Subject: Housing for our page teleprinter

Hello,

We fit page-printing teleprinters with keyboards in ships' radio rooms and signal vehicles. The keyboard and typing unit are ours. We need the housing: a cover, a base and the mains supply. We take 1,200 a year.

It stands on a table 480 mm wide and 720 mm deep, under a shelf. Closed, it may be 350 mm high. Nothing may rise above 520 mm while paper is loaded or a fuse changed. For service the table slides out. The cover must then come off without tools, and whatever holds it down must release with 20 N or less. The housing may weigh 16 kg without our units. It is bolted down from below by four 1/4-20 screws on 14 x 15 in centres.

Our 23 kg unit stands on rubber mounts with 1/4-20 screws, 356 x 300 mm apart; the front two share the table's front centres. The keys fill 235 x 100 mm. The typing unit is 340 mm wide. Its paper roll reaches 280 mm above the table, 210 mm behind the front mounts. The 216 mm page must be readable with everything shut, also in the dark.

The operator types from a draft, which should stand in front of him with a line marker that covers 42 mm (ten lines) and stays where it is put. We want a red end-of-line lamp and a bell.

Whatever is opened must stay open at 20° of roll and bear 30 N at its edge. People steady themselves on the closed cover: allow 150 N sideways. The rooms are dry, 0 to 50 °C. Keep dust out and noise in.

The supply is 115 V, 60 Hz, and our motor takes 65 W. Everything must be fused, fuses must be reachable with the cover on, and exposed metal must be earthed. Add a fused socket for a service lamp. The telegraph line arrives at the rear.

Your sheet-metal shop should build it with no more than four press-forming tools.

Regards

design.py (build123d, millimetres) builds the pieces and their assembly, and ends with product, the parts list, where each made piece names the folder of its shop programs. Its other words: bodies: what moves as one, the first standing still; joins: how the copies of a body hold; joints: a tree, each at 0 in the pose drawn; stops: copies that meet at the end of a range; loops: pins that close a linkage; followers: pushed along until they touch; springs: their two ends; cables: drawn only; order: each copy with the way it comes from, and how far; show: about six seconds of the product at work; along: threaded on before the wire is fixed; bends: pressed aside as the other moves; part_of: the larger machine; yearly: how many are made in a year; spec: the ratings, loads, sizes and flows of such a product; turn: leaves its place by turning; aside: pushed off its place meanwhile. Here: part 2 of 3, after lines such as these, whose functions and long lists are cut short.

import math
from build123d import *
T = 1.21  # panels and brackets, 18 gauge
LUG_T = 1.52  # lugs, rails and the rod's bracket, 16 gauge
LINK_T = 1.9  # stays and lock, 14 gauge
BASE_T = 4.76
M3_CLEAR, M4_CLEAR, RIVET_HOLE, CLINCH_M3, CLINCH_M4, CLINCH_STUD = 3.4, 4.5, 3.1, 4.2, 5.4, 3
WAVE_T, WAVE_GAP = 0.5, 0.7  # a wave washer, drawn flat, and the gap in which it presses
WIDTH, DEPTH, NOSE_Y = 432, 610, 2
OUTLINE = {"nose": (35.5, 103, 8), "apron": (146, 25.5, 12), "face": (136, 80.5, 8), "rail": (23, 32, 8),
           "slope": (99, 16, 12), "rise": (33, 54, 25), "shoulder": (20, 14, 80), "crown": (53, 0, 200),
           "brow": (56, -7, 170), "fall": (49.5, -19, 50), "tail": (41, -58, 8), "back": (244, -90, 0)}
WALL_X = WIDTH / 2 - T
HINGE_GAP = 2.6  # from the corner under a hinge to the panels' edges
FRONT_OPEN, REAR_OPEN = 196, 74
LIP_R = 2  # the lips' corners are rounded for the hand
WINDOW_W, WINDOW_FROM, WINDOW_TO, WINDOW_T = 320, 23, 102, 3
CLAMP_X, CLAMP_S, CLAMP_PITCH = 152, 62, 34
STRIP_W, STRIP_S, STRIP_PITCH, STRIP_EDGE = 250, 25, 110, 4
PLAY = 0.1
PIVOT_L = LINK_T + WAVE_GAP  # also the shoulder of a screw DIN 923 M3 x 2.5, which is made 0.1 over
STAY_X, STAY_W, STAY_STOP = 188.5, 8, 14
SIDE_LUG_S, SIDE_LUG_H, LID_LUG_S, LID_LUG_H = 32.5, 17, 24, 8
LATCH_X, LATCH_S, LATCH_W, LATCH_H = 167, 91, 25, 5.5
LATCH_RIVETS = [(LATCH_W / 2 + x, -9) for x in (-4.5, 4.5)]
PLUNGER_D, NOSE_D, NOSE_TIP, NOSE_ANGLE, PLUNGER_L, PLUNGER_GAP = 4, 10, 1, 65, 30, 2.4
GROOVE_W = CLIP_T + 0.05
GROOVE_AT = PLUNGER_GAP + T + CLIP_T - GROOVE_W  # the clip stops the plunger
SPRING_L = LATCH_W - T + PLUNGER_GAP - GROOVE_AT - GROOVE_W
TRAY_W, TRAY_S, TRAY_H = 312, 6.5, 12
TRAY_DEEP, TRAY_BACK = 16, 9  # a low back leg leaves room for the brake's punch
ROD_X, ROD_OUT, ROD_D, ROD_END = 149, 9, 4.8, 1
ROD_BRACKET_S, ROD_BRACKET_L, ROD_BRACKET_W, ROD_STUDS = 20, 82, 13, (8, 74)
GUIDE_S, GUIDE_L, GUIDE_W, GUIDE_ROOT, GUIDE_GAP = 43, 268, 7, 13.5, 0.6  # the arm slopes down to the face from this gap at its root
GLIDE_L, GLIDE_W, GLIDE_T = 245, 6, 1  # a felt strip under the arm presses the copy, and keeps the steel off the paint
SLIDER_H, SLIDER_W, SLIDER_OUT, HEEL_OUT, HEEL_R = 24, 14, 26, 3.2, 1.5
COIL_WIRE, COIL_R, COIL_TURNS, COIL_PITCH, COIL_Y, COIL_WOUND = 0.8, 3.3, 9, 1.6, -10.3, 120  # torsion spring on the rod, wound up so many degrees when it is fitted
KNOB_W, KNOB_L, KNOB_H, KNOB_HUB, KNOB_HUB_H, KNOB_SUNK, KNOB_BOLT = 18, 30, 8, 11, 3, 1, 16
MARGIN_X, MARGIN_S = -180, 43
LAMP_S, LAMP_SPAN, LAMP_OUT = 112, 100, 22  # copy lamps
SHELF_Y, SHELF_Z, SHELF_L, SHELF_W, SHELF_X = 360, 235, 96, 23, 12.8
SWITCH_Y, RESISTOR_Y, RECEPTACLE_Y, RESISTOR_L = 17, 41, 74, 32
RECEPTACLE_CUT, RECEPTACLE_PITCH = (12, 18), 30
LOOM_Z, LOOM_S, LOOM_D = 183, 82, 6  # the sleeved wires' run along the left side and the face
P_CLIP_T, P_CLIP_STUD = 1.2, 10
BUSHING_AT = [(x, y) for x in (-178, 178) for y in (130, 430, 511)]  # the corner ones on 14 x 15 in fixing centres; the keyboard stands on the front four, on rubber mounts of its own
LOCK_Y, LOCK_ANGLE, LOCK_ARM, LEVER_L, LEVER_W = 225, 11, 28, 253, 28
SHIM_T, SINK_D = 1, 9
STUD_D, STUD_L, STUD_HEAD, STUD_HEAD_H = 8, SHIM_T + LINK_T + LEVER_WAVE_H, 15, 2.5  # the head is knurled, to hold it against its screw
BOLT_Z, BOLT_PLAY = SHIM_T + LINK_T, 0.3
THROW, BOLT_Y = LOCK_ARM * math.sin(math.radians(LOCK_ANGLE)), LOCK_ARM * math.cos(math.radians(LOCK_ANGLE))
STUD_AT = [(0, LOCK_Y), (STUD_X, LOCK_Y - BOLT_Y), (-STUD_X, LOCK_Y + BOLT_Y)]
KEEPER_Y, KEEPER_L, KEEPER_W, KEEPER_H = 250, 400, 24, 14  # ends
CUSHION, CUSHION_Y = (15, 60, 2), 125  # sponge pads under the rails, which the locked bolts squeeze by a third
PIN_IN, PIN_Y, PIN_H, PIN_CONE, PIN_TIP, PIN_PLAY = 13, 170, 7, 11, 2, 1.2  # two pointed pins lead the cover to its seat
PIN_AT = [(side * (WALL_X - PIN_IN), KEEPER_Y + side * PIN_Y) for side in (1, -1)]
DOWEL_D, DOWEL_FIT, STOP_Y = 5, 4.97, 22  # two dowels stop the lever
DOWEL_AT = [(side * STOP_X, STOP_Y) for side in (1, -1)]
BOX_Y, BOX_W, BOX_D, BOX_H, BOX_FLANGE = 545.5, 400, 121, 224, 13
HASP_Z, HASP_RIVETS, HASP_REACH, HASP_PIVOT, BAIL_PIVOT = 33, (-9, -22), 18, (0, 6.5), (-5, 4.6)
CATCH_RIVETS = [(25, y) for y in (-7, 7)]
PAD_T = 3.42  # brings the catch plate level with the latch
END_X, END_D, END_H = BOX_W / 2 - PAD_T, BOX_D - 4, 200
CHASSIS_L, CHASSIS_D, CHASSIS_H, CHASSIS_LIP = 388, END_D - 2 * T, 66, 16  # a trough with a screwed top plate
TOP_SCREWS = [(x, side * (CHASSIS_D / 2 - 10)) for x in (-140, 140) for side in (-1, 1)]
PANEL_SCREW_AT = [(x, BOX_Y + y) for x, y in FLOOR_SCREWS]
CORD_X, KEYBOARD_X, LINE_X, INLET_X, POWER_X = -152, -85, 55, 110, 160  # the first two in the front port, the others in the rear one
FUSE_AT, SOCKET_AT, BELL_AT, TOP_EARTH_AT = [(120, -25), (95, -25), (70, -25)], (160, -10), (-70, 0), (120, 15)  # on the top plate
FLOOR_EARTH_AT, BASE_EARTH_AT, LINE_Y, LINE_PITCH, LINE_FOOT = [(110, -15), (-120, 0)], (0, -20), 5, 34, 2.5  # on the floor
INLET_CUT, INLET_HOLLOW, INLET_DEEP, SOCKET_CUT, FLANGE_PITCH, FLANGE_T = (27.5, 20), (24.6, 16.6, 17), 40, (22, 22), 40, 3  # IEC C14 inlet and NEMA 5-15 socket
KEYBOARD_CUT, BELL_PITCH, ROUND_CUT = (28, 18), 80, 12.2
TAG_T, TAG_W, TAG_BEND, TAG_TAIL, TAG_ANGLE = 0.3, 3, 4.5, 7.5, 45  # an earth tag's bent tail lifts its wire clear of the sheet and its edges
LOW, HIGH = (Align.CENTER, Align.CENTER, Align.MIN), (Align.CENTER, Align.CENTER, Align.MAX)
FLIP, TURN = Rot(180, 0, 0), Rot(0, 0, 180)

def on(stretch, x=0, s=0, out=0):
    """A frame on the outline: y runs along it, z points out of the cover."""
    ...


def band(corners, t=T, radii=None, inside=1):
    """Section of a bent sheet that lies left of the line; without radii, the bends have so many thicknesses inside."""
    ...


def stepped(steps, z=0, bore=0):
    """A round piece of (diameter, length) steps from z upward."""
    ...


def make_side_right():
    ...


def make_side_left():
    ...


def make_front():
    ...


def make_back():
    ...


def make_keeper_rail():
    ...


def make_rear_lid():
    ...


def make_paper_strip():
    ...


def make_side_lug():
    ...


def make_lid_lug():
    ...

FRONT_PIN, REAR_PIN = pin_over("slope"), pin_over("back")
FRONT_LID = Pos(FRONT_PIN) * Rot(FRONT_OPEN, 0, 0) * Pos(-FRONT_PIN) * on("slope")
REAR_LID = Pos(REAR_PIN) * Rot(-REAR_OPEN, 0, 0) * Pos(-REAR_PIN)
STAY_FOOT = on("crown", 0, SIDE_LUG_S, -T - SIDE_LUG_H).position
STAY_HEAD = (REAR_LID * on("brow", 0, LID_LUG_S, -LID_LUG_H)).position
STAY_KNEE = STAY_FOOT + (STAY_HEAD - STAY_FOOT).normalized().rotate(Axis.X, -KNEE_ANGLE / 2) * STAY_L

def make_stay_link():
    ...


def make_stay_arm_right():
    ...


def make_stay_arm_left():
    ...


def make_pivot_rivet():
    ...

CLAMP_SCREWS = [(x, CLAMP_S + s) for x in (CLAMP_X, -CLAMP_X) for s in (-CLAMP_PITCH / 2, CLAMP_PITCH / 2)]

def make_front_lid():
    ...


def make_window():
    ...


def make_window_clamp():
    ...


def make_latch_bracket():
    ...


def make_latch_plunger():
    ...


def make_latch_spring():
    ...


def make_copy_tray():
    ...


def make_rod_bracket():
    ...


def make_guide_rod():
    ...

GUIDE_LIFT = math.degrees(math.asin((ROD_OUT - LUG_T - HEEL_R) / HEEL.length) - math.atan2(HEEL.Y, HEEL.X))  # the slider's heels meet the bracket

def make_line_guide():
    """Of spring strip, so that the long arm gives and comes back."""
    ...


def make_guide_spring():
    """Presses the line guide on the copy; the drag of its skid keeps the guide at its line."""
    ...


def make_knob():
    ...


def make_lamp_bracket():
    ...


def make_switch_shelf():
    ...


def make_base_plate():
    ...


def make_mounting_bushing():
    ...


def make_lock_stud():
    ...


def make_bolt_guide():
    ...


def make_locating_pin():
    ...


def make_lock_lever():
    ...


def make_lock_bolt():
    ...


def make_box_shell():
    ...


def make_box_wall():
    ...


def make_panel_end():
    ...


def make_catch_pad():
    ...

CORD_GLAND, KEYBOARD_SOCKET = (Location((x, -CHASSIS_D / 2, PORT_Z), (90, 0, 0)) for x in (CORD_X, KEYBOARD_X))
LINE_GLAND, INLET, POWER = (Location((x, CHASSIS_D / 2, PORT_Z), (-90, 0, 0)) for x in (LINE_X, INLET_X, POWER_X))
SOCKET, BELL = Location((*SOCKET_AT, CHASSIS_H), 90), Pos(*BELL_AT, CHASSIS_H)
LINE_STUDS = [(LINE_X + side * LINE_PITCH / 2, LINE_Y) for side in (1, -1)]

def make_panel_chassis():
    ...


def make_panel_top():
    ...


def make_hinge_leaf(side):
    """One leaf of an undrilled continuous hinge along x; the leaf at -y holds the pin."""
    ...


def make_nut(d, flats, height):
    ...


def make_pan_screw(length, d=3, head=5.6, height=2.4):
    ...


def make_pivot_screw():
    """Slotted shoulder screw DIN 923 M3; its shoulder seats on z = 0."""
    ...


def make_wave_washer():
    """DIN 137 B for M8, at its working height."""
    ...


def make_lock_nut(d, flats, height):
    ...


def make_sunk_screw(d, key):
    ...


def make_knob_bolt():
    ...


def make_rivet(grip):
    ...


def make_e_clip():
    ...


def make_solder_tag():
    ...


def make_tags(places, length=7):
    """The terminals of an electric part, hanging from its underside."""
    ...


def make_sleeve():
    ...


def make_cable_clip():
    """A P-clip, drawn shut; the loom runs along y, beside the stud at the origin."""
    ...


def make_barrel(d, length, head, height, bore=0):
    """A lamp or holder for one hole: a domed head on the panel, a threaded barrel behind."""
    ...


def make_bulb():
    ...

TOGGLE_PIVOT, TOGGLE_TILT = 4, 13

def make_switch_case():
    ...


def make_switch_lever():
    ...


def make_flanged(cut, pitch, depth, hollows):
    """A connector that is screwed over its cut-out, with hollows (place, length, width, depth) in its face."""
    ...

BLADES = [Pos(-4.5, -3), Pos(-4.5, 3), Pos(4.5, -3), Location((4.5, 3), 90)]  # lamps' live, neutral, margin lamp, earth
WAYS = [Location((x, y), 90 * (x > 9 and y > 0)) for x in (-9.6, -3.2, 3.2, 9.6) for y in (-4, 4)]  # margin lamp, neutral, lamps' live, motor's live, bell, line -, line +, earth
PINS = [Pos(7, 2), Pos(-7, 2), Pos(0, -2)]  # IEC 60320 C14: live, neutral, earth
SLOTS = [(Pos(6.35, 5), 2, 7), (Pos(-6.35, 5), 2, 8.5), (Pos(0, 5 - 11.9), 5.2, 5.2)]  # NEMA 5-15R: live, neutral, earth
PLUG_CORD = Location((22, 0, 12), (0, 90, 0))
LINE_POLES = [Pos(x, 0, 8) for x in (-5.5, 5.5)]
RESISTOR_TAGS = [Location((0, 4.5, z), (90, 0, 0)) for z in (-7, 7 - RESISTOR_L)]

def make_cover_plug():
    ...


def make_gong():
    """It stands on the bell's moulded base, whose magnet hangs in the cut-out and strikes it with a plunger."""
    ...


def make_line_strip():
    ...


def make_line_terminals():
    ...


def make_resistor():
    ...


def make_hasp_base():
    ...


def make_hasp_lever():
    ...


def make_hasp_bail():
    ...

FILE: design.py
def make_hasp_catch():
    hook, top = HASP_REACH - 2, BAIL_PIVOT[1] + 2.1
    with BuildPart() as catch:
        with BuildSketch(Plane.XZ):
            add(band([(hook + 5, top), (hook, top), (hook, 0), (hook + 6, 0)], 1))
        extrude(amount=7, both=True)
        with BuildSketch():
            with Locations((CATCH_RIVETS[0][0], 0)):
                RectangleRounded(10, 24, 3)
            with Locations(*CATCH_RIVETS):
                Circle(RIVET_HOLE / 2, mode=Mode.SUBTRACT)
        extrude(amount=1)
        with Locations((hook + 7, 0, 0)):  # the rib that leads the bail under the hook
            Box(13, 4, BAIL_PIVOT[1] - 1.1, align=LOW)
    return catch.part


# ---------------------------------------------------------------- places, right before left

def below(depth, places):
    return [Pos(0, 0, -depth) * place for place in places]


SIDES = (1, -1)
HANDS = (Rot(), TURN)
BOX = Pos(0, BOX_Y, BASE_T)
SHELF = Pos(-WALL_X, SHELF_Y, SHELF_Z)
LEVER = Pos(0, LOCK_Y, BASE_T + SHIM_T) * Rot(0, 0, LOCK_ANGLE)
BOLTS = [Pos(side * THROW, LOCK_Y - side * BOLT_Y, BASE_T + BOLT_Z) * hand for side, hand in zip(SIDES, HANDS)]
RAILS = [Pos(side * WALL_X, KEEPER_Y, BASE_T + BOLT_Z - LUG_T) * hand for side, hand in zip(SIDES, HANDS)]
HASPS = [BOX * hand * Location((BOX_W / 2, 0, HASP_Z), (0, 90, 0)) for hand in HANDS]
STRIP = REAR_LID * on("rise", 0, STRIP_S)
LATCHES = [FRONT_LID * Pos(x, LATCH_S) * Rot(0, 180, 0) for x in (LATCH_X + LATCH_W, -LATCH_X)]
PLUNGERS = [FRONT_LID * Location((side * (LATCH_X + LATCH_W + PLUNGER_GAP), LATCH_S, -LATCH_H), (0, side * 90, 0)) for side in SIDES]
ROD = on("face", ROD_X, ROD_BRACKET_S, T)
ROD_AXIS = ROD * Location((0, 0, ROD_OUT), (-90, 0, 0))
GUIDE = on("face", ROD_X, GUIDE_S, T)
GLIDE = GUIDE * Plane((-GUIDE_L, 0, GLIDE_T), x_dir=(GUIDE_L - GUIDE_ROOT, 0, GUIDE_GAP), z_dir=(-GUIDE_GAP, 0, GUIDE_L - GUIDE_ROOT)).location
KNOB = GUIDE * Pos(0, 0, SLIDER_OUT + T + KNOB_HUB_H + KNOB_SUNK)
MARGIN = on("face", MARGIN_X, MARGIN_S, T)
LAMP_BRACKET = on("face", 0, LAMP_S) * Rot(0, 180, 0)
HOLDERS = [LAMP_BRACKET * Location((-side * LAMP_SPAN / 2, 0, LAMP_OUT), (0, -side * 90, 90)) for side in SIDES]
SWITCHES = [SHELF * Pos(SHELF_X, SWITCH_Y), BOX * POWER * Pos(0, 0, -T)]
RESISTOR = SHELF * Pos(SHELF_X, RESISTOR_Y)
RECEPTACLE = SHELF * Location((SHELF_X, RECEPTACLE_Y, T), 90)
FUSES = [BOX * Pos(*at, CHASSIS_H) for at in FUSE_AT]  # motor and lamps, service socket, lamps alone
GLANDS, LINE_STRIP = [BOX * CORD_GLAND, BOX * LINE_GLAND], BOX * Pos(LINE_X, LINE_Y, T)
EARTHS = [Location((-WALL_X, 464, 205), (0, 90, 0)), *[BOX * Pos(*at, T) for at in FLOOR_EARTH_AT], BOX * Pos(*TOP_EARTH_AT, CHASSIS_H - T) * FLIP,
          BOX * Pos(20, 0, CHASSIS_H), BOX * Location((80, BOX_D / 2 - T, 100), (90, 0, 180)),  # from the top plate to the rear box
          on("back", 172, 30.5) * Rot(180, 0, 90), REAR_LID * on("fall", 172, 25) * Rot(180, 0, -90),  # from the back to the rear lid
          on("face", -176, 108) * Rot(180, 0, -90), FRONT_LID * Pos(-176, 50) * Rot(180, 0, 90),  # from the face to the front lid
          BOX * Location(BASE_EARTH_AT, 120)]
CLIPS = [*[Plane((-WALL_X, y, LOOM_Z - P_CLIP_STUD), x_dir=(0, 0, 1), z_dir=(1, 0, 0)).location for y in (350, 280, 210)],
         *[on("face", x, LOOM_S - P_CLIP_STUD) * Rot(180, 0, -90) for x in (-150, -70)]]

CORD_ROOT, PLUG_SWING, PLUG_LIFT = GLANDS[0] * Pos(0, 0, 22), 90, SHELF_Z + T + FLANGE_T - BASE_T
PLUG = Pos(CORD_ROOT.position) * Rot(0, 0, PLUG_SWING) * Pos(-CORD_ROOT.position) * Pos(0, 0, FLANGE_T - PLUG_LIFT) * RECEPTACLE

SWITCH_TAGS, BARREL_TAGS = [Pos(0, y, -20) for y in (-9, 9)], [Pos(x, 0, -24) for x in (-3.5, 3.5)]  # a lamp holder's centre contact, then its shell
INLET_TAGS, SOCKET_TAGS, RECEPTACLE_TAGS, KEYBOARD_TAGS = below(INLET_DEEP, PINS), below(20, [at for at, *_ in SLOTS]), below(11, BLADES), below(17, WAYS)
SLEEVED = {name: [place * tag for tag in tags] for name, place, tags in (  # every tag that a hand in the cover can reach
    ("Switch terminals-1", SWITCHES[0], SWITCH_TAGS), ("Receptacle blades-1", RECEPTACLE, RECEPTACLE_TAGS), ("Resistor-1", RESISTOR, RESISTOR_TAGS),
    ("Margin lamp terminals-1", MARGIN, BARREL_TAGS), ("Lamp holder terminals-1", HOLDERS[0], BARREL_TAGS), ("Lamp holder terminals-2", HOLDERS[1], BARREL_TAGS))}

# Small parts: what each copy serves, and its place
SLEEVES = [(name, tag) for name, tags in SLEEVED.items() for tag in tags]
FLANGE_SCREWS = [(name, place * Pos(side * pitch / 2, 0, FLANGE_T)) for name, place, pitch in (
    ("Receptacle", RECEPTACLE, RECEPTACLE_PITCH), ("Mains inlet", BOX * INLET, FLANGE_PITCH), ("Keyboard socket", BOX * KEYBOARD_SOCKET, FLANGE_PITCH),
    ("Socket", BOX * SOCKET, FLANGE_PITCH), ("Bell", BOX * BELL, BELL_PITCH)) for side in SIDES]
STUDS = [*[("Rear lid", STRIP * Pos(x, 0, T) * FLIP) for x in (-STRIP_PITCH, 0, STRIP_PITCH)], *[("Rod bracket", ROD * Pos(0, s, LUG_T) * FLIP) for s in ROD_STUDS],
         *[("Panel chassis", BOX * Pos(at)) for at in LINE_STUDS]]
NUTS = [*[(name, place * Pos(0, 0, -FLANGE_T - T) * FLIP) for name, place in FLANGE_SCREWS],
        *[(name, place * Pos(0, 0, T + {"Rear lid": T, "Rod bracket": LUG_T, "Panel chassis": LINE_FOOT}[name])) for name, place in STUDS],
        *[(f"Earth tag-{k}", place * Pos(0, 0, 1.3)) for k, place in enumerate(EARTHS, 1)],
        *[("side clips" if k < 3 else "face clips", place * Pos(0, 0, 2 * P_CLIP_T + 0.5)) for k, place in enumerate(CLIPS)]]


def across(point, x, along=(0, 1, 0), way=1):
    """A frame at a stay's pivot, with z across the machine."""
    return Plane(point + Vector(x, 0, 0), x_dir=along, z_dir=(way, 0, 0)).location


FEET, KNEES, HEADS = ([across(at, side * (STAY_X - layer * LINK_T), way=side * way) for side in SIDES] for at, layer, way in ((STAY_FOOT, 0, -1), (STAY_KNEE, 1, -1), (STAY_HEAD, 2, 1)))
RIVETED, SCREWED = KNEES + [LEVER * Pos(0, -side * LOCK_ARM, LINK_T) for side in SIDES], FEET + HEADS

if __name__ == "__main__":
    fixed_leaf, moving_leaf, switch_tags, barrel_tags = make_hinge_leaf(-1), make_hinge_leaf(1), make_tags(SWITCH_TAGS), make_tags(BARREL_TAGS)

    clip, nut, stud, sleeve, fuse_holder = make_e_clip(), make_lock_nut(3, 5.5, 4), stepped([(4.5, 1), (3, 7)]), make_sleeve(), make_barrel(12, 24, 15, 11)
    assembly = Compound(children=[
        Pos() * make_base_plate(),  # Base plate-1
        *[Pos(*at, BASE_T) * make_mounting_bushing() for at in BUSHING_AT],  # Mounting bushing

        *[Pos(*at, BASE_T) * make_locating_pin() for at in PIN_AT],  # Locating pin
        *[Pos(*at, 0.2) * stepped([(DOWEL_D, 12)]) for at in DOWEL_AT],  # Dowel
        LEVER * make_lock_lever(),  # Lock lever-1
        *[place * make_lock_bolt() for place in BOLTS],  # Lock bolt
        Pos(0, LOCK_Y, BASE_T) * make_lock_stud(),  # Lock stud-1
        Pos(0, LOCK_Y, BASE_T) * stepped([(14, SHIM_T)], bore=STUD_D + PLAY),  # Shim-1
        LEVER * Pos(0, 0, LINK_T) * make_wave_washer(),  # Wave washer-1
        *[Pos(*at, BASE_T) * make_bolt_guide() for at in STUD_AT[1:]],  # Bolt guide
        *[Pos(at) * FLIP * make_sunk_screw(4, 2.5) for at in STUD_AT + PANEL_SCREW_AT],  # Base screw
        Pos(WIDTH / 2, 0) * make_side_right(),  # Side right-1
        Pos(-WIDTH / 2, 0) * make_side_left(),  # Side left-1
        Pos() * make_front(),  # Front-1
        on("back", 0, HINGE_GAP) * make_back(),  # Back-1
        *[place * make_keeper_rail() for place in RAILS],  # Keeper rail
        *[place * Pos(-PIN_IN, side * CUSHION_Y) * Box(*CUSHION, align=HIGH) for place in RAILS for side in SIDES],  # Cover pad
        Location(FRONT_PIN, (OUTLINE["rail"][1], 0, 0)) * fixed_leaf,  # Front hinge fixed leaf-1
        Location(FRONT_PIN, (OUTLINE["slope"][1] + FRONT_OPEN, 0, 0)) * moving_leaf,  # Front hinge moving leaf-1
        Location(REAR_PIN, (OUTLINE["back"][1], 0, 180)) * fixed_leaf,  # Rear hinge fixed leaf-1
        Location(REAR_PIN, (OUTLINE["tail"][1] - REAR_OPEN, 0, 180)) * moving_leaf,  # Rear hinge moving leaf-1
        REAR_LID * make_rear_lid(),  # Rear lid-1
        STRIP * make_paper_strip(),  # Paper strip-1
        *[on("crown", side * STAY_X, SIDE_LUG_S, -T) * hand * make_side_lug() for side, hand in zip(SIDES, HANDS)],  # Side lug
        *[REAR_LID * on("brow", side * (STAY_X - 2 * LINK_T), LID_LUG_S) * TURN * hand * make_lid_lug() for side, hand in zip(SIDES, HANDS)],  # Lid lug
        across(STAY_FOOT, STAY_X - LINK_T / 2, STAY_KNEE - STAY_FOOT) * make_stay_arm_right(),  # Stay arm right-1
        across(STAY_FOOT, LINK_T / 2 - STAY_X, STAY_KNEE - STAY_FOOT) * make_stay_arm_left(),  # Stay arm left-1
        *[across(STAY_KNEE, side * (STAY_X - 1.5 * LINK_T), STAY_HEAD - STAY_KNEE) * make_stay_link() for side in SIDES],  # Stay link
        *[place * make_pivot_rivet() for place in RIVETED],  # Pivot rivet
        *[place * make_pivot_screw() for place in SCREWED],  # Pivot screw
        *[place * Pos(0, 0, -LUG_T) * FLIP * make_nut(3, 5.5, 2.4) for place in SCREWED],  # Pivot nut
        *[place * Pos(0, 0, PIVOT_L - WAVE_T) * stepped([(9, WAVE_T)], bore=4.3) for place in RIVETED + SCREWED],  # Pivot washer
        FRONT_LID * make_front_lid(),  # Front lid-1
        FRONT_LID * Pos(0, 0, -WINDOW_T) * make_window(),  # Window-1
        *[FRONT_LID * Pos(side * CLAMP_X, CLAMP_S, -WINDOW_T) * hand * FLIP * make_window_clamp() for side, hand in zip(SIDES, HANDS)],  # Window clamp
        *[FRONT_LID * Pos(*at, T) * FLIP * stepped([(CLINCH_M3, 4)], bore=3) for at in CLAMP_SCREWS],  # Standoff
        *[FRONT_LID * Pos(*at, -WINDOW_T - T) * FLIP * make_pan_screw(5) for at in CLAMP_SCREWS],  # Short screw
        *[place * make_latch_bracket() for place in LATCHES],  # Latch bracket
        *[place * Pos(*at, T) * make_rivet(2 * T) for place in LATCHES for at in LATCH_RIVETS],  # Latch rivet
        *[place * make_latch_plunger() for place in PLUNGERS],  # Latch plunger
        *[place * Pos(0, 0, -GROOVE_AT - GROOVE_W - SPRING_L) * make_latch_spring() for place in PLUNGERS],  # Latch spring
        *[place * Pos(0, 0, -GROOVE_AT - GROOVE_W) * Rot(0, 0, side * 90) * clip for side, place in zip(SIDES, PLUNGERS)],  # Clip
        on("face", 0, TRAY_S, T + TRAY_DEEP) * Rot(-90, 0, 0) * make_copy_tray(),  # Copy tray-1
        ROD * make_rod_bracket(),  # Rod bracket-1
        ROD_AXIS * make_guide_rod(),  # Guide rod-1
        GUIDE * make_line_guide(),  # Line guide-1
        GLIDE * Pos(LIP_R + GLIDE_L / 2, 0) * Box(GLIDE_L, GLIDE_W, GLIDE_T, align=HIGH),  # Glide-1
        GUIDE * Location((0, COIL_Y, 0), (90, 0, 0)) * make_guide_spring(),  # Guide spring-1
        KNOB * make_knob(),  # Knob-1
        KNOB * make_knob_bolt(),  # Knob bolt-1
        GUIDE * Pos(0, 0, SLIDER_OUT) * FLIP * make_lock_nut(4, 7, 5),  # Knob nut-1
        MARGIN * make_barrel(16, 24, 20, 3),  # Margin lamp-1
        MARGIN * barrel_tags,  # Margin lamp terminals-1
        LAMP_BRACKET * make_lamp_bracket(),  # Lamp bracket-1
        *[place * make_barrel(16, 24, 20, 3, 12) for place in HOLDERS],  # Lamp holder
        *[place * barrel_tags for place in HOLDERS],  # Lamp holder terminals
        *[place * Pos(0, 0, 3) * make_bulb() for place in HOLDERS],  # Copy lamp bulb
        *[place * Pos(0, 0, -T) * FLIP * make_nut(16, 19, 2.5) for place in (MARGIN, *HOLDERS)],  # Lamp nut
        SHELF * make_switch_shelf(),  # Switch shelf-1
        *[place * make_switch_case() for place in SWITCHES],  # Switch case
        *[place * make_switch_lever() for place in SWITCHES],  # Switch lever
        *[place * switch_tags for place in SWITCHES],  # Switch terminals
        *[place * make_nut(12, 14, 2) for place in [p * Pos(0, 0, T) for p in SWITCHES] + [p * Pos(0, 0, -T) * FLIP for p in FUSES]],  # Panel nut
        RESISTOR * make_resistor(),  # Resistor-1
        RESISTOR * Pos(0, 0, T) * make_pan_screw(40, 4, 8, 3.1),  # Resistor screw-1
        RESISTOR * Pos(0, 0, -RESISTOR_L) * FLIP * make_lock_nut(4, 7, 5),  # Resistor nut-1
        RECEPTACLE * make_flanged(RECEPTACLE_CUT[::-1], RECEPTACLE_PITCH, 11, [(at, 0.8, 3.5, 11 + FLANGE_T) for at in BLADES]),  # Receptacle-1
        RECEPTACLE * make_tags(below(-14, BLADES), 32),  # Receptacle blades-1
        *[tag * sleeve for _, tag in SLEEVES],  # Sleeve
        *[place * make_cable_clip() for place in CLIPS],  # Cable clip
        *[place * stud for place in CLIPS],  # Clip stud
        *[place * Pos(0, 0, 2 * P_CLIP_T) * stepped([(7, 0.5)], bore=3.2) for place in CLIPS],  # Washer
        *[place * stepped([(CLINCH_STUD, 8)]) for _, place in STUDS],  # Clinch stud
        *[place * make_sunk_screw(3, 2) for _, place in FLANGE_SCREWS],  # Flange screw
        *[place * nut for _, place in NUTS],  # Nut
        *[place * stud for place in EARTHS[:-1]],  # Earth stud
        EARTHS[-1] * stud,  # Base stud-1
        *[place * Pos(0, 0, 1) * make_solder_tag() for place in EARTHS],  # Earth tag
        BOX * make_panel_chassis(),  # Panel chassis-1
        *[BOX * hand * Pos(END_X, 0) * make_panel_end() for hand in HANDS],  # Panel end
        *[Pos(*at, BASE_T + T) * stepped([(CLINCH_M4, 0.9), (7.9, 2)], -0.9, 4) for at in PANEL_SCREW_AT],  # Clinch nut
        BOX * make_panel_top(),  # Panel top-1
        *[BOX * Pos(*at, CHASSIS_H - 2 * T) * FLIP * stepped([(CLINCH_M3, 0.9), (6.3, 1.5)], -0.9, 3) for at in TOP_SCREWS],  # Top nut
        *[BOX * Pos(*at, CHASSIS_H) * make_pan_screw(5) for at in TOP_SCREWS],  # Short screw
        BOX * INLET * make_flanged(INLET_CUT, FLANGE_PITCH, INLET_DEEP, [(Pos(), *INLET_HOLLOW)]),  # Mains inlet-1
        BOX * INLET * make_tags(INLET_TAGS),  # Mains inlet terminals-1
        BOX * SOCKET * make_flanged(SOCKET_CUT, FLANGE_PITCH, 20, [(*slot, 22) for slot in SLOTS]),  # Socket-1
        BOX * SOCKET * make_tags(SOCKET_TAGS),  # Socket terminals-1
        BOX * KEYBOARD_SOCKET * make_flanged(KEYBOARD_CUT, FLANGE_PITCH, 17, [(at, 0.8, 3.5, 12) for at in WAYS]),  # Keyboard socket-1
        BOX * KEYBOARD_SOCKET * make_tags(KEYBOARD_TAGS),  # Keyboard socket terminals-1
        *[place * fuse_holder for place in FUSES[:2]],  # Fuse holder
        *[place * barrel_tags for place in FUSES[:2]],  # Fuse holder terminals
        FUSES[2] * fuse_holder,  # Lamp fuse holder-1
        FUSES[2] * barrel_tags,  # Lamp fuse terminals-1
        BOX * BELL * (make_flanged(SOCKET_CUT, BELL_PITCH, 24, []) - make_gong()),  # Bell-1
        BOX * BELL * make_gong(),  # Gong-1
        BOX * BELL * barrel_tags,  # Bell terminals-1
        LINE_STRIP * make_line_strip(),  # Line strip-1
        LINE_STRIP * make_line_terminals(),  # Line terminals-1
        *[place * stepped([(12, 8), (16.8, 17), (13, 5)], -8, 6) for place in GLANDS],  # Cable gland
        *[place * Pos(0, 0, -T) * FLIP * make_nut(12, 15, 2.8) for place in GLANDS],  # Gland nut
        PLUG * make_cover_plug(),  # Cover plug-1
        BOX * make_box_shell(),  # Box shell-1
        *[BOX * hand * Pos(0, -BOX_D / 2) * make_box_wall() for hand in HANDS],  # Box wall
        *[place * make_hasp_base() for place in HASPS],  # Draw latch base
        *[place * make_hasp_lever() for place in HASPS],  # Draw latch lever
        *[place * make_hasp_bail() for place in HASPS],  # Draw latch bail
        *[place * make_hasp_catch() for place in HASPS],  # Catch plate
        *[place * Pos(0, 0, -PAD_T) * make_catch_pad() for place in HASPS],  # Catch pad
        *[place * Pos(x, 0, 1) * make_rivet(1 + T) for place in HASPS for x in HASP_RIVETS],  # Rivet
        *[place * Pos(*at, 1) * make_rivet(1 + PAD_T + T) for place in HASPS for at in CATCH_RIVETS],  # Catch rivet
    ])

# ---------------------------------------------------------------- product

GREY, ZINC, BLACK = "#aeb0ac paint", "zinc steel", "black plastic"
STEEL, STRONG, TURNING = "steel DC01", "structural steel S355", "free-cutting steel 11SMnPb30"
MADE = {
    (STEEL, GREY): ["Side right", "Side left", "Front", "Rear lid", "Paper strip", "Front lid", "Copy tray", "Lamp bracket", "Switch shelf",
                    "Box shell", "Box wall", "Panel chassis", "Panel end", "Panel top"],
    (STEEL, ZINC): ["Window clamp", "Latch bracket"],
    (STRONG, GREY): ["Back", "Keeper rail", "Side lug", "Lid lug"],
    (STRONG, ZINC): ["Lock lever", "Lock bolt", "Stay arm right", "Stay arm left", "Stay link", "Rod bracket"],
    (TURNING, ZINC): ["Mounting bushing", "Locating pin", "Lock stud", "Bolt guide", "Latch plunger", "Guide rod"],
    ("cold-heading steel C10C", ZINC): ["Pivot rivet"],
    ("aluminium 5052-H32", GREY): ["Base plate"],
    ("aluminium 5052-H32", "aluminium"): ["Catch pad"],
    ("stainless spring steel 301", "stainless steel"): ["Line guide", "Guide spring"],
    ("stainless steel 304", "stainless steel"): ["Latch spring"],
    ("acrylic", "clear"): ["Window"],
    ("bakelite", BLACK): ["Knob"],
}

MORE = {"Pivot rivet": {"set": True}, "Guide spring": {"flexible": True},
        **{name: {"lubricant": "lithium grease"} for name in ("Latch plunger", "Lock bolt", "Lock stud", "Bolt guide")}}

STANDARD = {"Dowel": "ISO2338 5x12", "Washer": "ISO7089 M3", "Pivot washer": "DIN137 M4", "Pivot nut": "ISO4032 M3", "Standoff": "STANDOFF M3x4",
            "Base screw": "ISO10642 M4x10 with locking patch", "Short screw": "ISO7045 M3x5 with locking patch", "Clinch stud": "STUD M3x8",
            "Flange screw": "ISO10642 M3x10", "Resistor screw": "ISO7045 M4x40", "Resistor nut": "ISO10511 M4", "Nut": "ISO10511 M3", "Clip": "DIN6799 3.2",
            "Latch rivet": "RIVET 3x2.42", "Rivet": "RIVET 3x2.21", "Catch rivet": "RIVET 3x5.63", "Top nut": "CLINCH M3", "Clinch nut": "CLINCH M4",
            "Knob bolt": f"ISO4017 M4x{KNOB_BOLT}", "Knob nut": "ISO10511 M4", "Cable gland": "GLAND M12"}


def thread(male, d, pitch, start, end):
    return {"threads": [{"male": male, "d": d, "pitch": pitch, "from": [0, 0, start], "to": [0, 0, end]}]}


def unit(name, *parts):
    """The pieces of a bought unit: piece, material, finish, grams and, if it has one, a thread."""
    return {piece: {"bought": name, "material": material, "finish": finish, "grams": grams, **dict(*more)} for piece, material, finish, grams, *more in parts}


def copies(piece, *numbers):
    return [f"{piece}-{n}" for n in numbers]


def serving(piece, *owners):
    """The copies of a small part that serve the owners."""
    places = {"Nut": NUTS, "Flange screw": FLANGE_SCREWS, "Clinch stud": STUDS, "Sleeve": SLEEVES}[piece]
    return [f"{piece}-{k}" for k, (owner, _) in enumerate(places, 1) if owner in owners]


def rivets(*numbers):
    return copies("Pivot rivet", *numbers) + copies("Pivot washer", *numbers)


def screws(*numbers):
    return [name for n in numbers for name in (f"Pivot washer-{len(RIVETED) + n}", f"Pivot screw-{n}", f"Pivot nut-{n}")]


def xyz(place, *point):
    return list((place * Pos(point or (0, 0, 0))).position)


def way(place, *direction):
    return list(Vector(xyz(place, *direction)) - place.position)


def wire(body, colour, *places, d=1.6, to=None, far=1):  # the last so many places move with the other body
    """A wire from one terminal, past some points and straight through its clips and glands, to another terminal."""
    points = [p.position if isinstance(p, Location) else Vector(p) for p in places]
    ways = [way(places[0], *DOWN), *[way(p, *UP) if isinstance(p, Location) else list((b - a).normalized()) for a, p, b in zip(points, places[1:], points[2:])], way(places[-1], *UP)]
    bodies = [body] * (len(points) - far) + [to or body] * far
    return {"d": d, "finish": f"{colour} plastic", "through": [[b, list(p), w] for b, p, w in zip(bodies, points, ways)]}


def panel_wire(colour, start, *places):
    """A wire in the trough, past points that are measured from the middle of its floor."""
    return wire("base", colour, start, *[xyz(BOX, *at) for at in places[:-1]], places[-1])


def sleeving(d, *places):
    """Insulating tube over the wires that run past the places."""
    points = [p.position if isinstance(p, Location) else Vector(p) for p in places]
    return wire("cover", "black", Plane(points[0], z_dir=points[0] - points[1]).location, *places[1:-1], Plane(points[-1], z_dir=points[-1] - points[-2]).location, d=d)


def tips(place, tags):
    return [place * tag * Pos(0, 0, -7) for tag in tags]


def hinge(name, on, at, axis, **more):
    return {"name": name, "type": "hinge", "on": on, "moves": name, "at": list(at), "axis": list(axis), **more}


def slide(name, on, at, axis, span, **more):
    return {**hinge(name, on, at, axis), "type": "slide", "range": span, **more}


def put(direction, travel, *names):
    return {"put": list(names), "from": list(direction), "travel": travel}


def riveted(direction, *numbers):
    return [put(direction, 20, *copies(piece, *numbers)) for piece in ("Pivot washer", "Pivot rivet")]


def screwed(direction, number):
    washer, screw, nut = screws(number)
    return [put(direction, 20, washer), put(direction, 20, screw), {"put": [nut], "path": [list(Vector(direction) * -8), [0, 0, -20], list(Vector(direction) * 60), [0, 0, 120]]}]


def earthed(n):
    """An earth tag and its nut, put on their stud."""
    out = way(EARTHS[n - 1], *UP)
    return [put(out, 20, f"Earth tag-{n}"), put(out, 20, *serving("Nut", f"Earth tag-{n}"))]


def flanged(name, direction, *more):
    return [put(direction, 55, f"{name}-1", f"{name} terminals-1", *more), put(direction, 20, *serving("Flange screw", name)), put(-Vector(direction), 15, *serving("Nut", name))]


def sleeved(*names):
    """An electric part, made ready with the sleeves on its tags."""
    return {"group": names[0], "steps": [{"put": list(names)}, put(way(SLEEVED[names[-1]][0], *DOWN), 12, *serving("Sleeve", names[-1]))]}


def in_trough(direction, *names):
    return {"put": list(names), "path": [list(Vector(direction) * 30), [0, 0, CHASSIS_H]]}


def on_shelf(lift, *names):
    return {"put": list(names), "path": [[0, 0, lift], [60, 0, 0], [0, 0, 300]]}


def under_shelf(*names, drop=42):
    return {"put": list(names), "path": [[0, 0, -drop], [45, 0, 0], [0, 0, -SHELF_Z]]}


UP, DOWN, RIGHT, LEFT, FORE, AFT = (0, 0, 1), (0, 0, -1), (1, 0, 0), (-1, 0, 0), (0, -1, 0), (0, 1, 0)
FACE_OUT, FACE_IN, FACE_UP = way(GUIDE, *UP), way(GUIDE, *DOWN), way(GUIDE, *AFT)
LID_IN, LID_OUT = way(FRONT_LID, *DOWN), way(FRONT_LID, *UP)
STRIP_IN, STRIP_OUT = way(STRIP, *DOWN), way(STRIP, *UP)
ON_LEFT, ON_FACE = ["Switch shelf-1", "Earth stud-1", *copies("Clip stud", 1, 2, 3)], ["Lamp bracket-1", "Earth stud-9", *copies("Clip stud", 4, 5)]
BUSHINGS = copies("Mounting bushing", *range(1, len(BUSHING_AT) + 1))
PRESSED = [*BUSHINGS, *copies("Locating pin", 1, 2), *copies("Dowel", 1, 2)]
HANDED = [(1, "right", RIGHT, LEFT), (2, "left", LEFT, RIGHT)]
COVER_LIVE, COVER_NEUTRAL, COVER_MARGIN, COVER_GREEN = tips(RECEPTACLE, RECEPTACLE_TAGS)
KEY_MARGIN, KEY_NEUTRAL, KEY_CONTACTS, KEY_MOTOR, KEY_BELL, KEY_MINUS, KEY_PLUS, KEY_EARTH = tips(BOX * KEYBOARD_SOCKET, KEYBOARD_TAGS)
LIGHT_SWITCH, POWER_SWITCH = [tips(place, SWITCH_TAGS) for place in SWITCHES]
RIGHT_LAMP, LEFT_LAMP, MARGIN_LAMP, BELL_COIL, FUSE_1, FUSE_2, LAMP_FUSE = [tips(place, BARREL_TAGS) for place in (*HOLDERS, MARGIN, BOX * BELL, *FUSES)]
MAINS, SERVICE, DROPPER = tips(BOX * INLET, INLET_TAGS), tips(BOX * SOCKET, SOCKET_TAGS), tips(RESISTOR, RESISTOR_TAGS)
LINE_MINUS, LINE_PLUS = [LINE_STRIP * pole * Location((0, -6, 1), (-90, 0, 0)) for pole in LINE_POLES]
COVER_EARTH, MAINS_EARTH, PANEL_EARTH, TOP_EARTH, BOX_LEAD, BOX_EARTH, BACK_EARTH, REAR_EARTH, FACE_EARTH, FRONT_EARTH, BASE_EARTH = [place * Location((TAG_BEND, 0, 1), (0, -90 - TAG_ANGLE, 0)) * Pos(TAG_T / 2, 0, -TAG_TAIL) for place in EARTHS]
CORD = GLANDS[0] * Pos(0, 0, -8)
IN_CLIPS = [place * Location((P_CLIP_STUD, 0, LOOM_D / 2 + P_CLIP_T), (-90, 0, 0)) for place in CLIPS]
SIDE_RUN = [(-209, 385, LOOM_Z), *IN_CLIPS[:3], (-203, 168, LOOM_Z)]
LAMP_RUN, MARGIN_RUN = [*IN_CLIPS[3:], (-28, 148, 186)], [(-190, 182, 158), (-184, 178, 146)]
GUIDE_TRAVEL = [ROD_BRACKET_S + LUG_T + SLIDER_H / 2 - GUIDE_S, ROD_BRACKET_S + ROD_BRACKET_L - LUG_T - SLIDER_H / 2 - GUIDE_S]

product = {
    "name": "Page teleprinter cover with base and power panel",
    "yearly": 1200,
    "part_of": "page-printing teleprinter",
    # The watts are the lamps' own; the keyboard's motor draws 65 more through the panel
    "spec": {"size": [None, 432, None], "grams": 14000, "volts": 115, "watts": 11, "mates": [[name, "1/4-20"] for name in BUSHINGS]},
    "pieces": {
        **{name: {"folder": name.lower().replace(" ", "_"), "material": material, "finish": finish, **MORE.get(name, {})} for (material, finish), names in MADE.items() for name in names},
        **{name: {"bought": size} for name, size in STANDARD.items()},
        **unit("piano hinge 38 x 1, 384 long, steel, undrilled", *[(f"{lid} hinge {leaf} leaf", "steel", GREY, 85) for lid in ("Front", "Rear") for leaf in ("fixed", "moving")]),
        **unit("spring-loaded draw latch 50 x 27, zinc steel, 300 N", ("Draw latch base", ZINC, ZINC, 4), ("Draw latch lever", ZINC, ZINC, 6), ("Draw latch bail", ZINC, ZINC, 6)),
        **unit("catch plate for draw latch, short, 24 wide, zinc steel", ("Catch plate", ZINC, ZINC, 3)),
        **unit("slotted shoulder screw DIN 923, M3, shoulder 4 x 2.5, with locking patch", ("Pivot screw", ZINC, ZINC, 1, thread(True, 3, 0.5, 0, -4.5))),
        **unit("wave spring washer DIN137 B 8.4 x 15 x 0.8, for M8", ("Wave washer", "spring steel", "bright steel", 0.8)),
        **unit("self-adhesive sponge rubber strip 15 x 2, CR, 60 long", ("Cover pad", "foam", "black foam", 0.3)),
        **unit(f"self-adhesive felt strip {GLIDE_W} x {GLIDE_T}, {GLIDE_L} long", ("Glide", "felt", "grey felt", 0.5)),
        **unit("toggle switch M12, short bat, on-off, SPST, 10 A 250 V", ("Switch case", "thermoset plastic", BLACK, 18, thread(True, 12, 1, 0, 6)),
               ("Switch lever", "brass", "chrome", 2), ("Switch terminals", "brass", "tinned", 0.4)),
        **unit("panel indicator lamp 16 mm, neon, 115 V AC 0.3 W, red", ("Margin lamp", "pc", "#5a1210 plastic", 7, thread(True, 16, 1, 0, -24)), ("Margin lamp terminals", "brass", "tinned", 0.4)),
        **unit("panel lamp holder E12, 125 V 75 W", ("Lamp holder", "thermoset plastic", BLACK, 7, {"threads": thread(True, 16, 1, 0, -24)["threads"] + thread(False, 12, 2.54, 3, -11)["threads"]}),
               ("Lamp holder terminals", "brass", "tinned", 0.4)),
        **unit("lamp bulb S6 E12, 120 V 6 W", ("Copy lamp bulb", "glass", "clear", 5, thread(True, 12, 2.54, 0, -14))),
        **unit("tubular wire-wound resistor 100 ohm 8 W, enamelled", ("Resistor", "ceramic", "#6b6258 paint", 6)),
        **unit("chassis plug, 4 flat blades, polarised, 250 V 10 A", ("Receptacle", "thermoset plastic", BLACK, 6), ("Receptacle blades", "brass", "nickel", 3)),
        **unit("cord socket for 4 flat blades, polarised, side entry with cord grip, 250 V 10 A", ("Cover plug", "thermoset plastic", BLACK, 18)),
        **unit("chassis socket for 8 flat blades, polarised, 250 V 10 A", ("Keyboard socket", "thermoset plastic", BLACK, 14), ("Keyboard socket terminals", "brass", "tinned", 1.3)),
        **unit("IEC appliance inlet C14 with noise filter, 10 A, screwed", ("Mains inlet", "pa6", BLACK, 40), ("Mains inlet terminals", "brass", "tinned", 0.5)),
        **unit("panel socket NEMA 5-15R, 125 V 15 A", ("Socket", "pa6", BLACK, 14), ("Socket terminals", "brass", "tinned", 0.5)),
        **unit("panel fuse holder M12 with fuse 5 x 20, T 4 A 250 V", ("Fuse holder", "thermoset plastic", BLACK, 7, thread(True, 12, 1, 0, -12)), ("Fuse holder terminals", "brass", "tinned", 0.4)),
        **unit("panel fuse holder M12 with fuse 5 x 20, T 160 mA 250 V", ("Lamp fuse holder", "thermoset plastic", BLACK, 7, thread(True, 12, 1, 0, -12)), ("Lamp fuse terminals", "brass", "tinned", 0.4)),
        **unit("single-stroke signal bell, gong 64, 115 V AC 4 VA", ("Bell", "thermoset plastic", BLACK, 60), ("Gong", "steel", "nickel", 70), ("Bell terminals", "brass", "tinned", 0.4)),
        **unit("barrier strip, 2 screw terminals, 300 V 15 A", ("Line strip", "thermoset plastic", BLACK, 6), ("Line terminals", "brass", "nickel", 3)),
        **unit("brass bush nut M12 x 1, 14 across flats", ("Panel nut", "brass", "nickel", 1, thread(False, 12, 1, 0, 2))),
        **unit("brass gland locknut M12 x 1.5, 15 across flats", ("Gland nut", "brass", "nickel", 2, thread(False, 12, 1.5, 0, 2.8))),
        **unit("brass bush nut M16 x 1, 19 across flats", ("Lamp nut", "brass", "nickel", 2.4, thread(False, 16, 1, 0, 2.5))),
        **unit("weld stud M3 x 8, ISO 13918 PT, steel 4.8, copper plated", ("Earth stud", "steel", "copper", 0.5, thread(True, 3, 0.5, 1, 8))),
        **unit("weld stud M3 x 8, ISO 13918 PT, steel 4.8", ("Clip stud", "steel", "copper", 0.5, thread(True, 3, 0.5, 1, 8))),
        **unit("weld stud M3 x 8, ISO 13918 PT, AlMg3", ("Base stud", "aluminium", "aluminium", 0.2, thread(True, 3, 0.5, 1, 8))),
        **unit("shim ring 8 x 14 x 1, steel, DIN 988", ("Shim", "steel", "steel", 0.8)),
        **unit("heat-shrink sleeve 4.8, 600 V, 10 long", ("Sleeve", "polyolefin", BLACK, 0.1)),
        **unit("nylon P-clip for a 6 mm loom, 10 wide, hole 4.8", ("Cable clip", "pa6", BLACK, 0.6)),
        **unit(f"solder tag M3, tail bent up {TAG_ANGLE} deg", ("Earth tag", "brass, tinned", "tinned", 0.1)),
    },
    "bodies": {
        "base": ["Base plate-1"],
        "cover": [*[f"{piece}-1" for piece in (
                      "Side right", "Side left", "Front", "Back", "Front hinge fixed leaf", "Rear hinge fixed leaf", "Copy tray", "Rod bracket", "Guide rod",
                      "Margin lamp", "Margin lamp terminals", "Lamp bracket", "Switch shelf", "Switch case", "Switch terminals", "Panel nut", "Resistor",
                      "Resistor screw", "Resistor nut", "Receptacle", "Receptacle blades", "Earth stud", "Earth tag")],
                  *[f"{piece}-{n}" for piece in ("Keeper rail", "Side lug", "Lamp holder", "Lamp holder terminals", "Copy lamp bulb") for n in (1, 2)],
                  *[f"{piece}-{n}" for piece in ("Cable clip", "Clip stud", "Washer") for n in range(1, len(CLIPS) + 1)],
                  *screws(1, 2), *copies("Cover pad", 1, 2, 3, 4), *copies("Lamp nut", 1, 2, 3), *serving("Flange screw", "Receptacle"), *serving("Clinch stud", "Rod bracket"),
                  *copies("Earth stud", 7, 9), *copies("Earth tag", 7, 9),
                  *serving("Nut", "Receptacle", "Rod bracket", "Earth tag-1", "Earth tag-7", "Earth tag-9", "side clips", "face clips"), *serving("Sleeve", *SLEEVED)],
        "rear lid": ["Rear lid-1", "Rear hinge moving leaf-1", "Paper strip-1", *copies("Lid lug", 1, 2), *screws(3, 4), *serving("Clinch stud", "Rear lid"),
                     "Earth stud-8", "Earth tag-8", *serving("Nut", "Rear lid", "Earth tag-8")],
        "front lid": ["Front lid-1", "Front hinge moving leaf-1", "Window-1", "Earth stud-10", "Earth tag-10", *serving("Nut", "Earth tag-10"), *[f"{piece}-{n}" for piece in ("Window clamp", "Latch bracket", "Latch spring") for n in (1, 2)],
                      *[f"{piece}-{n}" for piece in ("Standoff", "Short screw", "Latch rivet") for n in (1, 2, 3, 4)]],
        "line guide": ["Line guide-1", "Glide-1", "Guide spring-1", "Knob-1", "Knob bolt-1", "Knob nut-1"],
        "lock lever": ["Lock lever-1", *rivets(3, 4)],
        "light switch": ["Switch lever-1"],
        "power switch": ["Switch lever-2"],
        "cover plug": ["Cover plug-1"],
        **{f"{hand} {body}": names for n, hand, *_ in HANDED for body, names in (
            ("arm", [f"Stay arm {hand}-1", *rivets(n)]), ("link", [f"Stay link-{n}"]), ("plunger", [f"Latch plunger-{n}", f"Clip-{n}"]),
            ("bolt", [f"Lock bolt-{n}"]), ("draw latch", [f"Draw latch lever-{n}"]), ("bail", [f"Draw latch bail-{n}"]))},
    },
    "joins": [
        *[["Base plate-1", name, "press"] for name in PRESSED],
        # Sheets are spot welded and studs stud welded; the copy tray is plug welded from inside the cover
        *[["Front-1", name, "weld"] for name in ("Copy tray-1", "Front hinge fixed leaf-1", *ON_FACE)],
        ["Back-1", "Rear hinge fixed leaf-1", "weld"], ["Rear lid-1", "Rear hinge moving leaf-1", "weld"], ["Front lid-1", "Front hinge moving leaf-1", "weld"],
        *[["Side left-1", name, "weld"] for name in ON_LEFT], *[["Panel chassis-1", name, "weld"] for name in copies("Earth stud", 2, 3)],
        ["Panel top-1", "Earth stud-4", "weld"], ["Base plate-1", "Base stud-1", "weld"],
        *[[name, f"Earth stud-{k}", "weld"] for name, k in (("Panel top-1", 5), ("Box wall-2", 6), ("Back-1", 7), ("Rear lid-1", 8), ("Front lid-1", 10))],
        *[[f"Side {hand}-1", name, "weld"] for n, hand, *_ in HANDED for name in ("Front-1", "Back-1", f"Keeper rail-{n}", f"Side lug-{n}")],
        *[[a, f"{b}-{n}", "weld"] for a, b in (("Rear lid-1", "Lid lug"), ("Box shell-1", "Box wall"), ("Panel chassis-1", "Panel end")) for n in (1, 2)],
        *[[f"Pivot rivet-{k}", name, "stake"] for k, name in enumerate(("Stay arm right-1", "Stay arm left-1", "Lock lever-1", "Lock lever-1"), 1)],
        # Standoffs, studs and nuts are self-clinching: the sheet flows into a groove of their shanks
        *[[name, "Front lid-1", "press"] for name in copies("Standoff", 1, 2, 3, 4)],
        *[[f"Clinch stud-{k}", f"{name}-1", "press"] for k, (name, _) in enumerate(STUDS, 1)],
        *[[f"{piece}-{k}", "Panel chassis-1", "press"] for piece in ("Clinch nut", "Top nut") for k in (1, 2, 3, 4)],
        *[[f"Clip-{n}", f"Latch plunger-{n}", "snap"] for n in (1, 2)],
        ["Guide rod-1", "Rod bracket-1", "press"], ["Knob-1", "Knob bolt-1", "overmould"], ["Glide-1", "Line guide-1", "glue"],
        *[[f"Cover pad-{k}", name, "glue"] for k, name in enumerate(copies("Keeper rail", 1, 1, 2, 2), 1)],
        *[[f"Sleeve-{k}", name, "crimp"] for k, (name, _) in enumerate(SLEEVES, 1)],  # slid down over each soldered wire and shrunk on by heat
    ],
    "joints": [
        slide("cover", "base", (0, KEEPER_Y, BASE_T), UP, [0, BOX_H], lifts_off=True, after={"lock lever": -2 * LOCK_ANGLE}),
        {**slide("cover plug", "base", CORD_ROOT.position, UP, {"slide": [0, PLUG_LIFT + 14], "turn": [-PLUG_SWING, 0]}, loose=True, after={"cover plug.slide": PLUG_LIFT + 14}), "type": "turn-slide"},
        # Wave washers at the pivots hold the lid and the lock lever where they are put.
        hinge("rear lid", "cover", REAR_PIN, RIGHT, range=[0, REAR_OPEN], holds_by=["Stay link-1", "Stay arm right-1"]),
        hinge("front lid", "cover", FRONT_PIN, LEFT, range=[0, FRONT_OPEN], holds_by=["Latch plunger-1", "Side right-1"]),
        hinge("lock lever", "base", LEVER.position, UP, range=[-2 * LOCK_ANGLE, 0], holds_by=["Wave washer-1", "Lock lever-1"]),
        {**slide("line guide", "cover", ROD_AXIS.position, FACE_UP, {"slide": GUIDE_TRAVEL, "turn": [0, GUIDE_LIFT]}, holds_by=["Guide spring-1", "Rod bracket-1"]), "type": "turn-slide"},
        *[hinge(name, body, xyz(place, 0, 0, TOGGLE_PIVOT), RIGHT, range=[0, 2 * TOGGLE_TILT]) for name, body, place in zip(("light switch", "power switch"), ("cover", "base"), SWITCHES)],
        *[joint for n, hand, out, _ in HANDED for joint in (
            hinge(f"{hand} arm", "cover", STAY_FOOT + Vector(out) * STAY_X, RIGHT),
            hinge(f"{hand} link", f"{hand} arm", STAY_KNEE + Vector(out) * STAY_X, RIGHT),
            slide(f"{hand} plunger", "front lid", PLUNGERS[n - 1].position, out, [-PLUNGER_GAP, 0]),
            hinge(f"{hand} bolt", "lock lever", BOLTS[n - 1].position, UP),
            hinge(f"{hand} draw latch", "base", xyz(HASPS[n - 1], 0, 0, HASP_PIVOT[1]), way(HASPS[n - 1], *AFT), range=[0, 110], holds_by=[f"Draw latch bail-{n}", f"Catch plate-{n}"]),
            hinge(f"{hand} bail", f"{hand} draw latch", xyz(HASPS[n - 1], BAIL_PIVOT[0], 0, BAIL_PIVOT[1]), AFT))],
    ],

    "loops": [loop for n, hand, out, _ in HANDED for loop in (
        {"between": [f"{hand} link", "rear lid"], "at": list(STAY_HEAD + Vector(out) * STAY_X), "axis": RIGHT},
        {"between": [f"{hand} bolt", "base"], "type": "slot", "at": [*STUD_AT[n], BASE_T + BOLT_Z + LINK_T / 2], "axis": UP, "along": RIGHT},
        {"between": ["base", f"{hand} bail"], "type": "slot", "at": xyz(HASPS[n - 1], HASP_REACH, 0, BAIL_PIVOT[1]), "axis": AFT, "along": UP})],
    "followers": [{"joint": f"{hand} plunger", "between": [f"Latch plunger-{n}", f"Side {hand}-1"], "toward": 1} for n, hand, *_ in HANDED],

    "springs": [{"copy": f"Latch spring-{n}", "from": ["front lid", xyz(place, 0, 0, -GROOVE_AT - GROOVE_W - SPRING_L)], "to": [f"{hand} plunger", xyz(place, 0, 0, -GROOVE_AT - GROOVE_W)]}
                for (n, hand, *_), place in zip(HANDED, PLUNGERS)],
    "bends": [["Guide spring-1", "Rod bracket-1"]],
    "stops": [
        {"joint": "rear lid", "at": REAR_OPEN, "between": ["Rear lid-1", "Side right-1"]},
        {"joint": "front lid", "at": 0, "between": ["Front lid-1", "Front-1"]},
        {"joint": "front lid", "at": FRONT_OPEN, "between": ["Front lid-1", "Side right-1"]},
        *[{"joint": "line guide.turn", "at": at, "between": pair} for at, pair in ((0, ["Glide-1", "Front-1"]), (GUIDE_LIFT, ["Line guide-1", "Rod bracket-1"]))],
        *[{"joint": "lock lever", "at": at, "between": ["Lock lever-1", dowel]} for at, dowel in ((0, "Dowel-1"), (-2 * LOCK_ANGLE, "Dowel-2"))],
    ],
    "cables": [
        # Cover: receptacle, copy light switch, resistor, the centre contacts of both copy lamps, and back from their shells
        wire("cover", "black", COVER_LIVE, (-199, 408, 186), LIGHT_SWITCH[1]),
        wire("cover", "black", LIGHT_SWITCH[0], (-194, 392, 186), (-196, 420, 194), DROPPER[1]),
        wire("cover", "black", DROPPER[0], (-209, 419, 214), (-211, 408, 190), *SIDE_RUN, *LAMP_RUN, LEFT_LAMP[0]),
        wire("cover", "black", LEFT_LAMP[0], RIGHT_LAMP[0]),
        wire("cover", "white", LEFT_LAMP[1], RIGHT_LAMP[1]),
        wire("cover", "white", COVER_NEUTRAL, (-209, 412, 186), *SIDE_RUN, *LAMP_RUN, LEFT_LAMP[1]),
        wire("cover", "red", COVER_MARGIN, (-205, 415, 184), *SIDE_RUN, *MARGIN_RUN, MARGIN_LAMP[0]),
        wire("cover", "white", COVER_NEUTRAL, (-211, 412, 183), *SIDE_RUN, *MARGIN_RUN, MARGIN_LAMP[1]),
        wire("cover", "green", COVER_GREEN, (-206, 452, 196), COVER_EARTH),
        # The lids' earth wires pass inside their hinges, with slack
        wire("cover", "green", BACK_EARTH, (172, 465, 252), REAR_EARTH, to="rear lid"),
        wire("cover", "green", FACE_EARTH, (-176, 184, 244), (-176, 146, 268), FRONT_EARTH, to="front lid", far=2),
        sleeving(LOOM_D, *SIDE_RUN, *LAMP_RUN), sleeving(3.5, SIDE_RUN[-1], *MARGIN_RUN),
        # Power panel: filtered inlet, fuse, power switch (it stands on), and the keyboard's socket for the motor.
        # The wires to the top plate have slack, so that it stands up on its front edge for soldering and to open the line terminals
        panel_wire("black", MAINS[0], (126, -14, 36), (146, -32, 34), (130, -42, 20), FUSE_1[0]),
        panel_wire("black", FUSE_1[1], (138, -36, 18), (170, -14, 18), POWER_SWITCH[0]),
        panel_wire("black", POWER_SWITCH[1], (135, -30, 14), (-50, -32, 16), KEY_MOTOR),
        panel_wire("white", MAINS[1], (80, -12, 22), (-75, -15, 38), KEY_NEUTRAL),
        # The lamp fuse feeds the cover, and the machine's contacts that light the margin lamp and ring the bell
        panel_wire("black", POWER_SWITCH[1], (142, -2, 16), (108, -46, 16), (84, -48, 12), LAMP_FUSE[1]),
        panel_wire("black", LAMP_FUSE[0], (28, 0, 12), (-20, 8, 24), (-70, -10, 10), KEY_CONTACTS),
        panel_wire("black", LAMP_FUSE[0], (40, -20, 20), (-130, -15, 22), CORD),
        panel_wire("white", KEY_NEUTRAL, (-120, -22, 36), CORD),
        panel_wire("red", KEY_MARGIN, (-120, -24, 26), CORD),
        panel_wire("red", KEY_BELL, (-80, -2, 22), (-82, 28, 20), (-58, 16, 14), BELL_COIL[0]),
        panel_wire("white", MAINS[1], (88, -8, 40), (-16, -20, 40), (-32, 14, 22), (-52, 12, 20), BELL_COIL[1]),
        # The service socket has a fuse of its own
        panel_wire("black", MAINS[0], (114, -20, 16), (110, -42, 8), (88, -42, 12), FUSE_2[0]),
        panel_wire("black", FUSE_2[1], (130, -18, 18), SERVICE[0]),
        panel_wire("white", MAINS[1], (104, -12, 40), (128, -44, 28), (154, -34, 18), SERVICE[1]),
        # The telegraph line comes in by the rear gland to the two screw terminals, and goes on to the keyboard
        panel_wire("yellow", LINE_MINUS, (20, -12, 14), (-60, -20, 32), KEY_MINUS),
        panel_wire("blue", LINE_PLUS, (30, -16, 14), (-55, -24, 24), KEY_PLUS),
        # Earth goes to a stud of its own on the chassis, and from a second one to the rest
        panel_wire("green", MAINS[2], (128, -6, 18), MAINS_EARTH),
        panel_wire("green", PANEL_EARTH, (-80, 6, 15), (-25, 4, 15), BASE_EARTH),
        panel_wire("green", PANEL_EARTH, (-90, -8, 20), KEY_EARTH),
        panel_wire("green", PANEL_EARTH, (-110, -12, 14), (-145, -22, 24), CORD),
        panel_wire("green", PANEL_EARTH, (-64, 44, 34), (62, 16, 50), (102, -4, 30), TOP_EARTH),
        panel_wire("green", TOP_EARTH, (150, 12, 45), (165, 2, 28), SERVICE[2]),
        # The rear box's earth wire is long enough to lift the box off. It is drawn clear of the bell, but nothing holds its slack there
        panel_wire("green", BOX_LEAD, (130, 10, 100), (170, 0, 150), (120, -10, 195), (10, -15, 190), (-20, 0, 160), (10, 25, 125), BOX_EARTH),
        # The cover's cord has four cores: lamps' live, neutral, margin lamp and earth
        wire("base", "black", CORD * FLIP, CORD_ROOT, (-152, 438, 58), (-158, 440, 135), (-182, 381, 110), PLUG * PLUG_CORD * FLIP, d=6, to="cover plug"),
    ],
    "order": [
        {"put": ["Base plate-1"]},
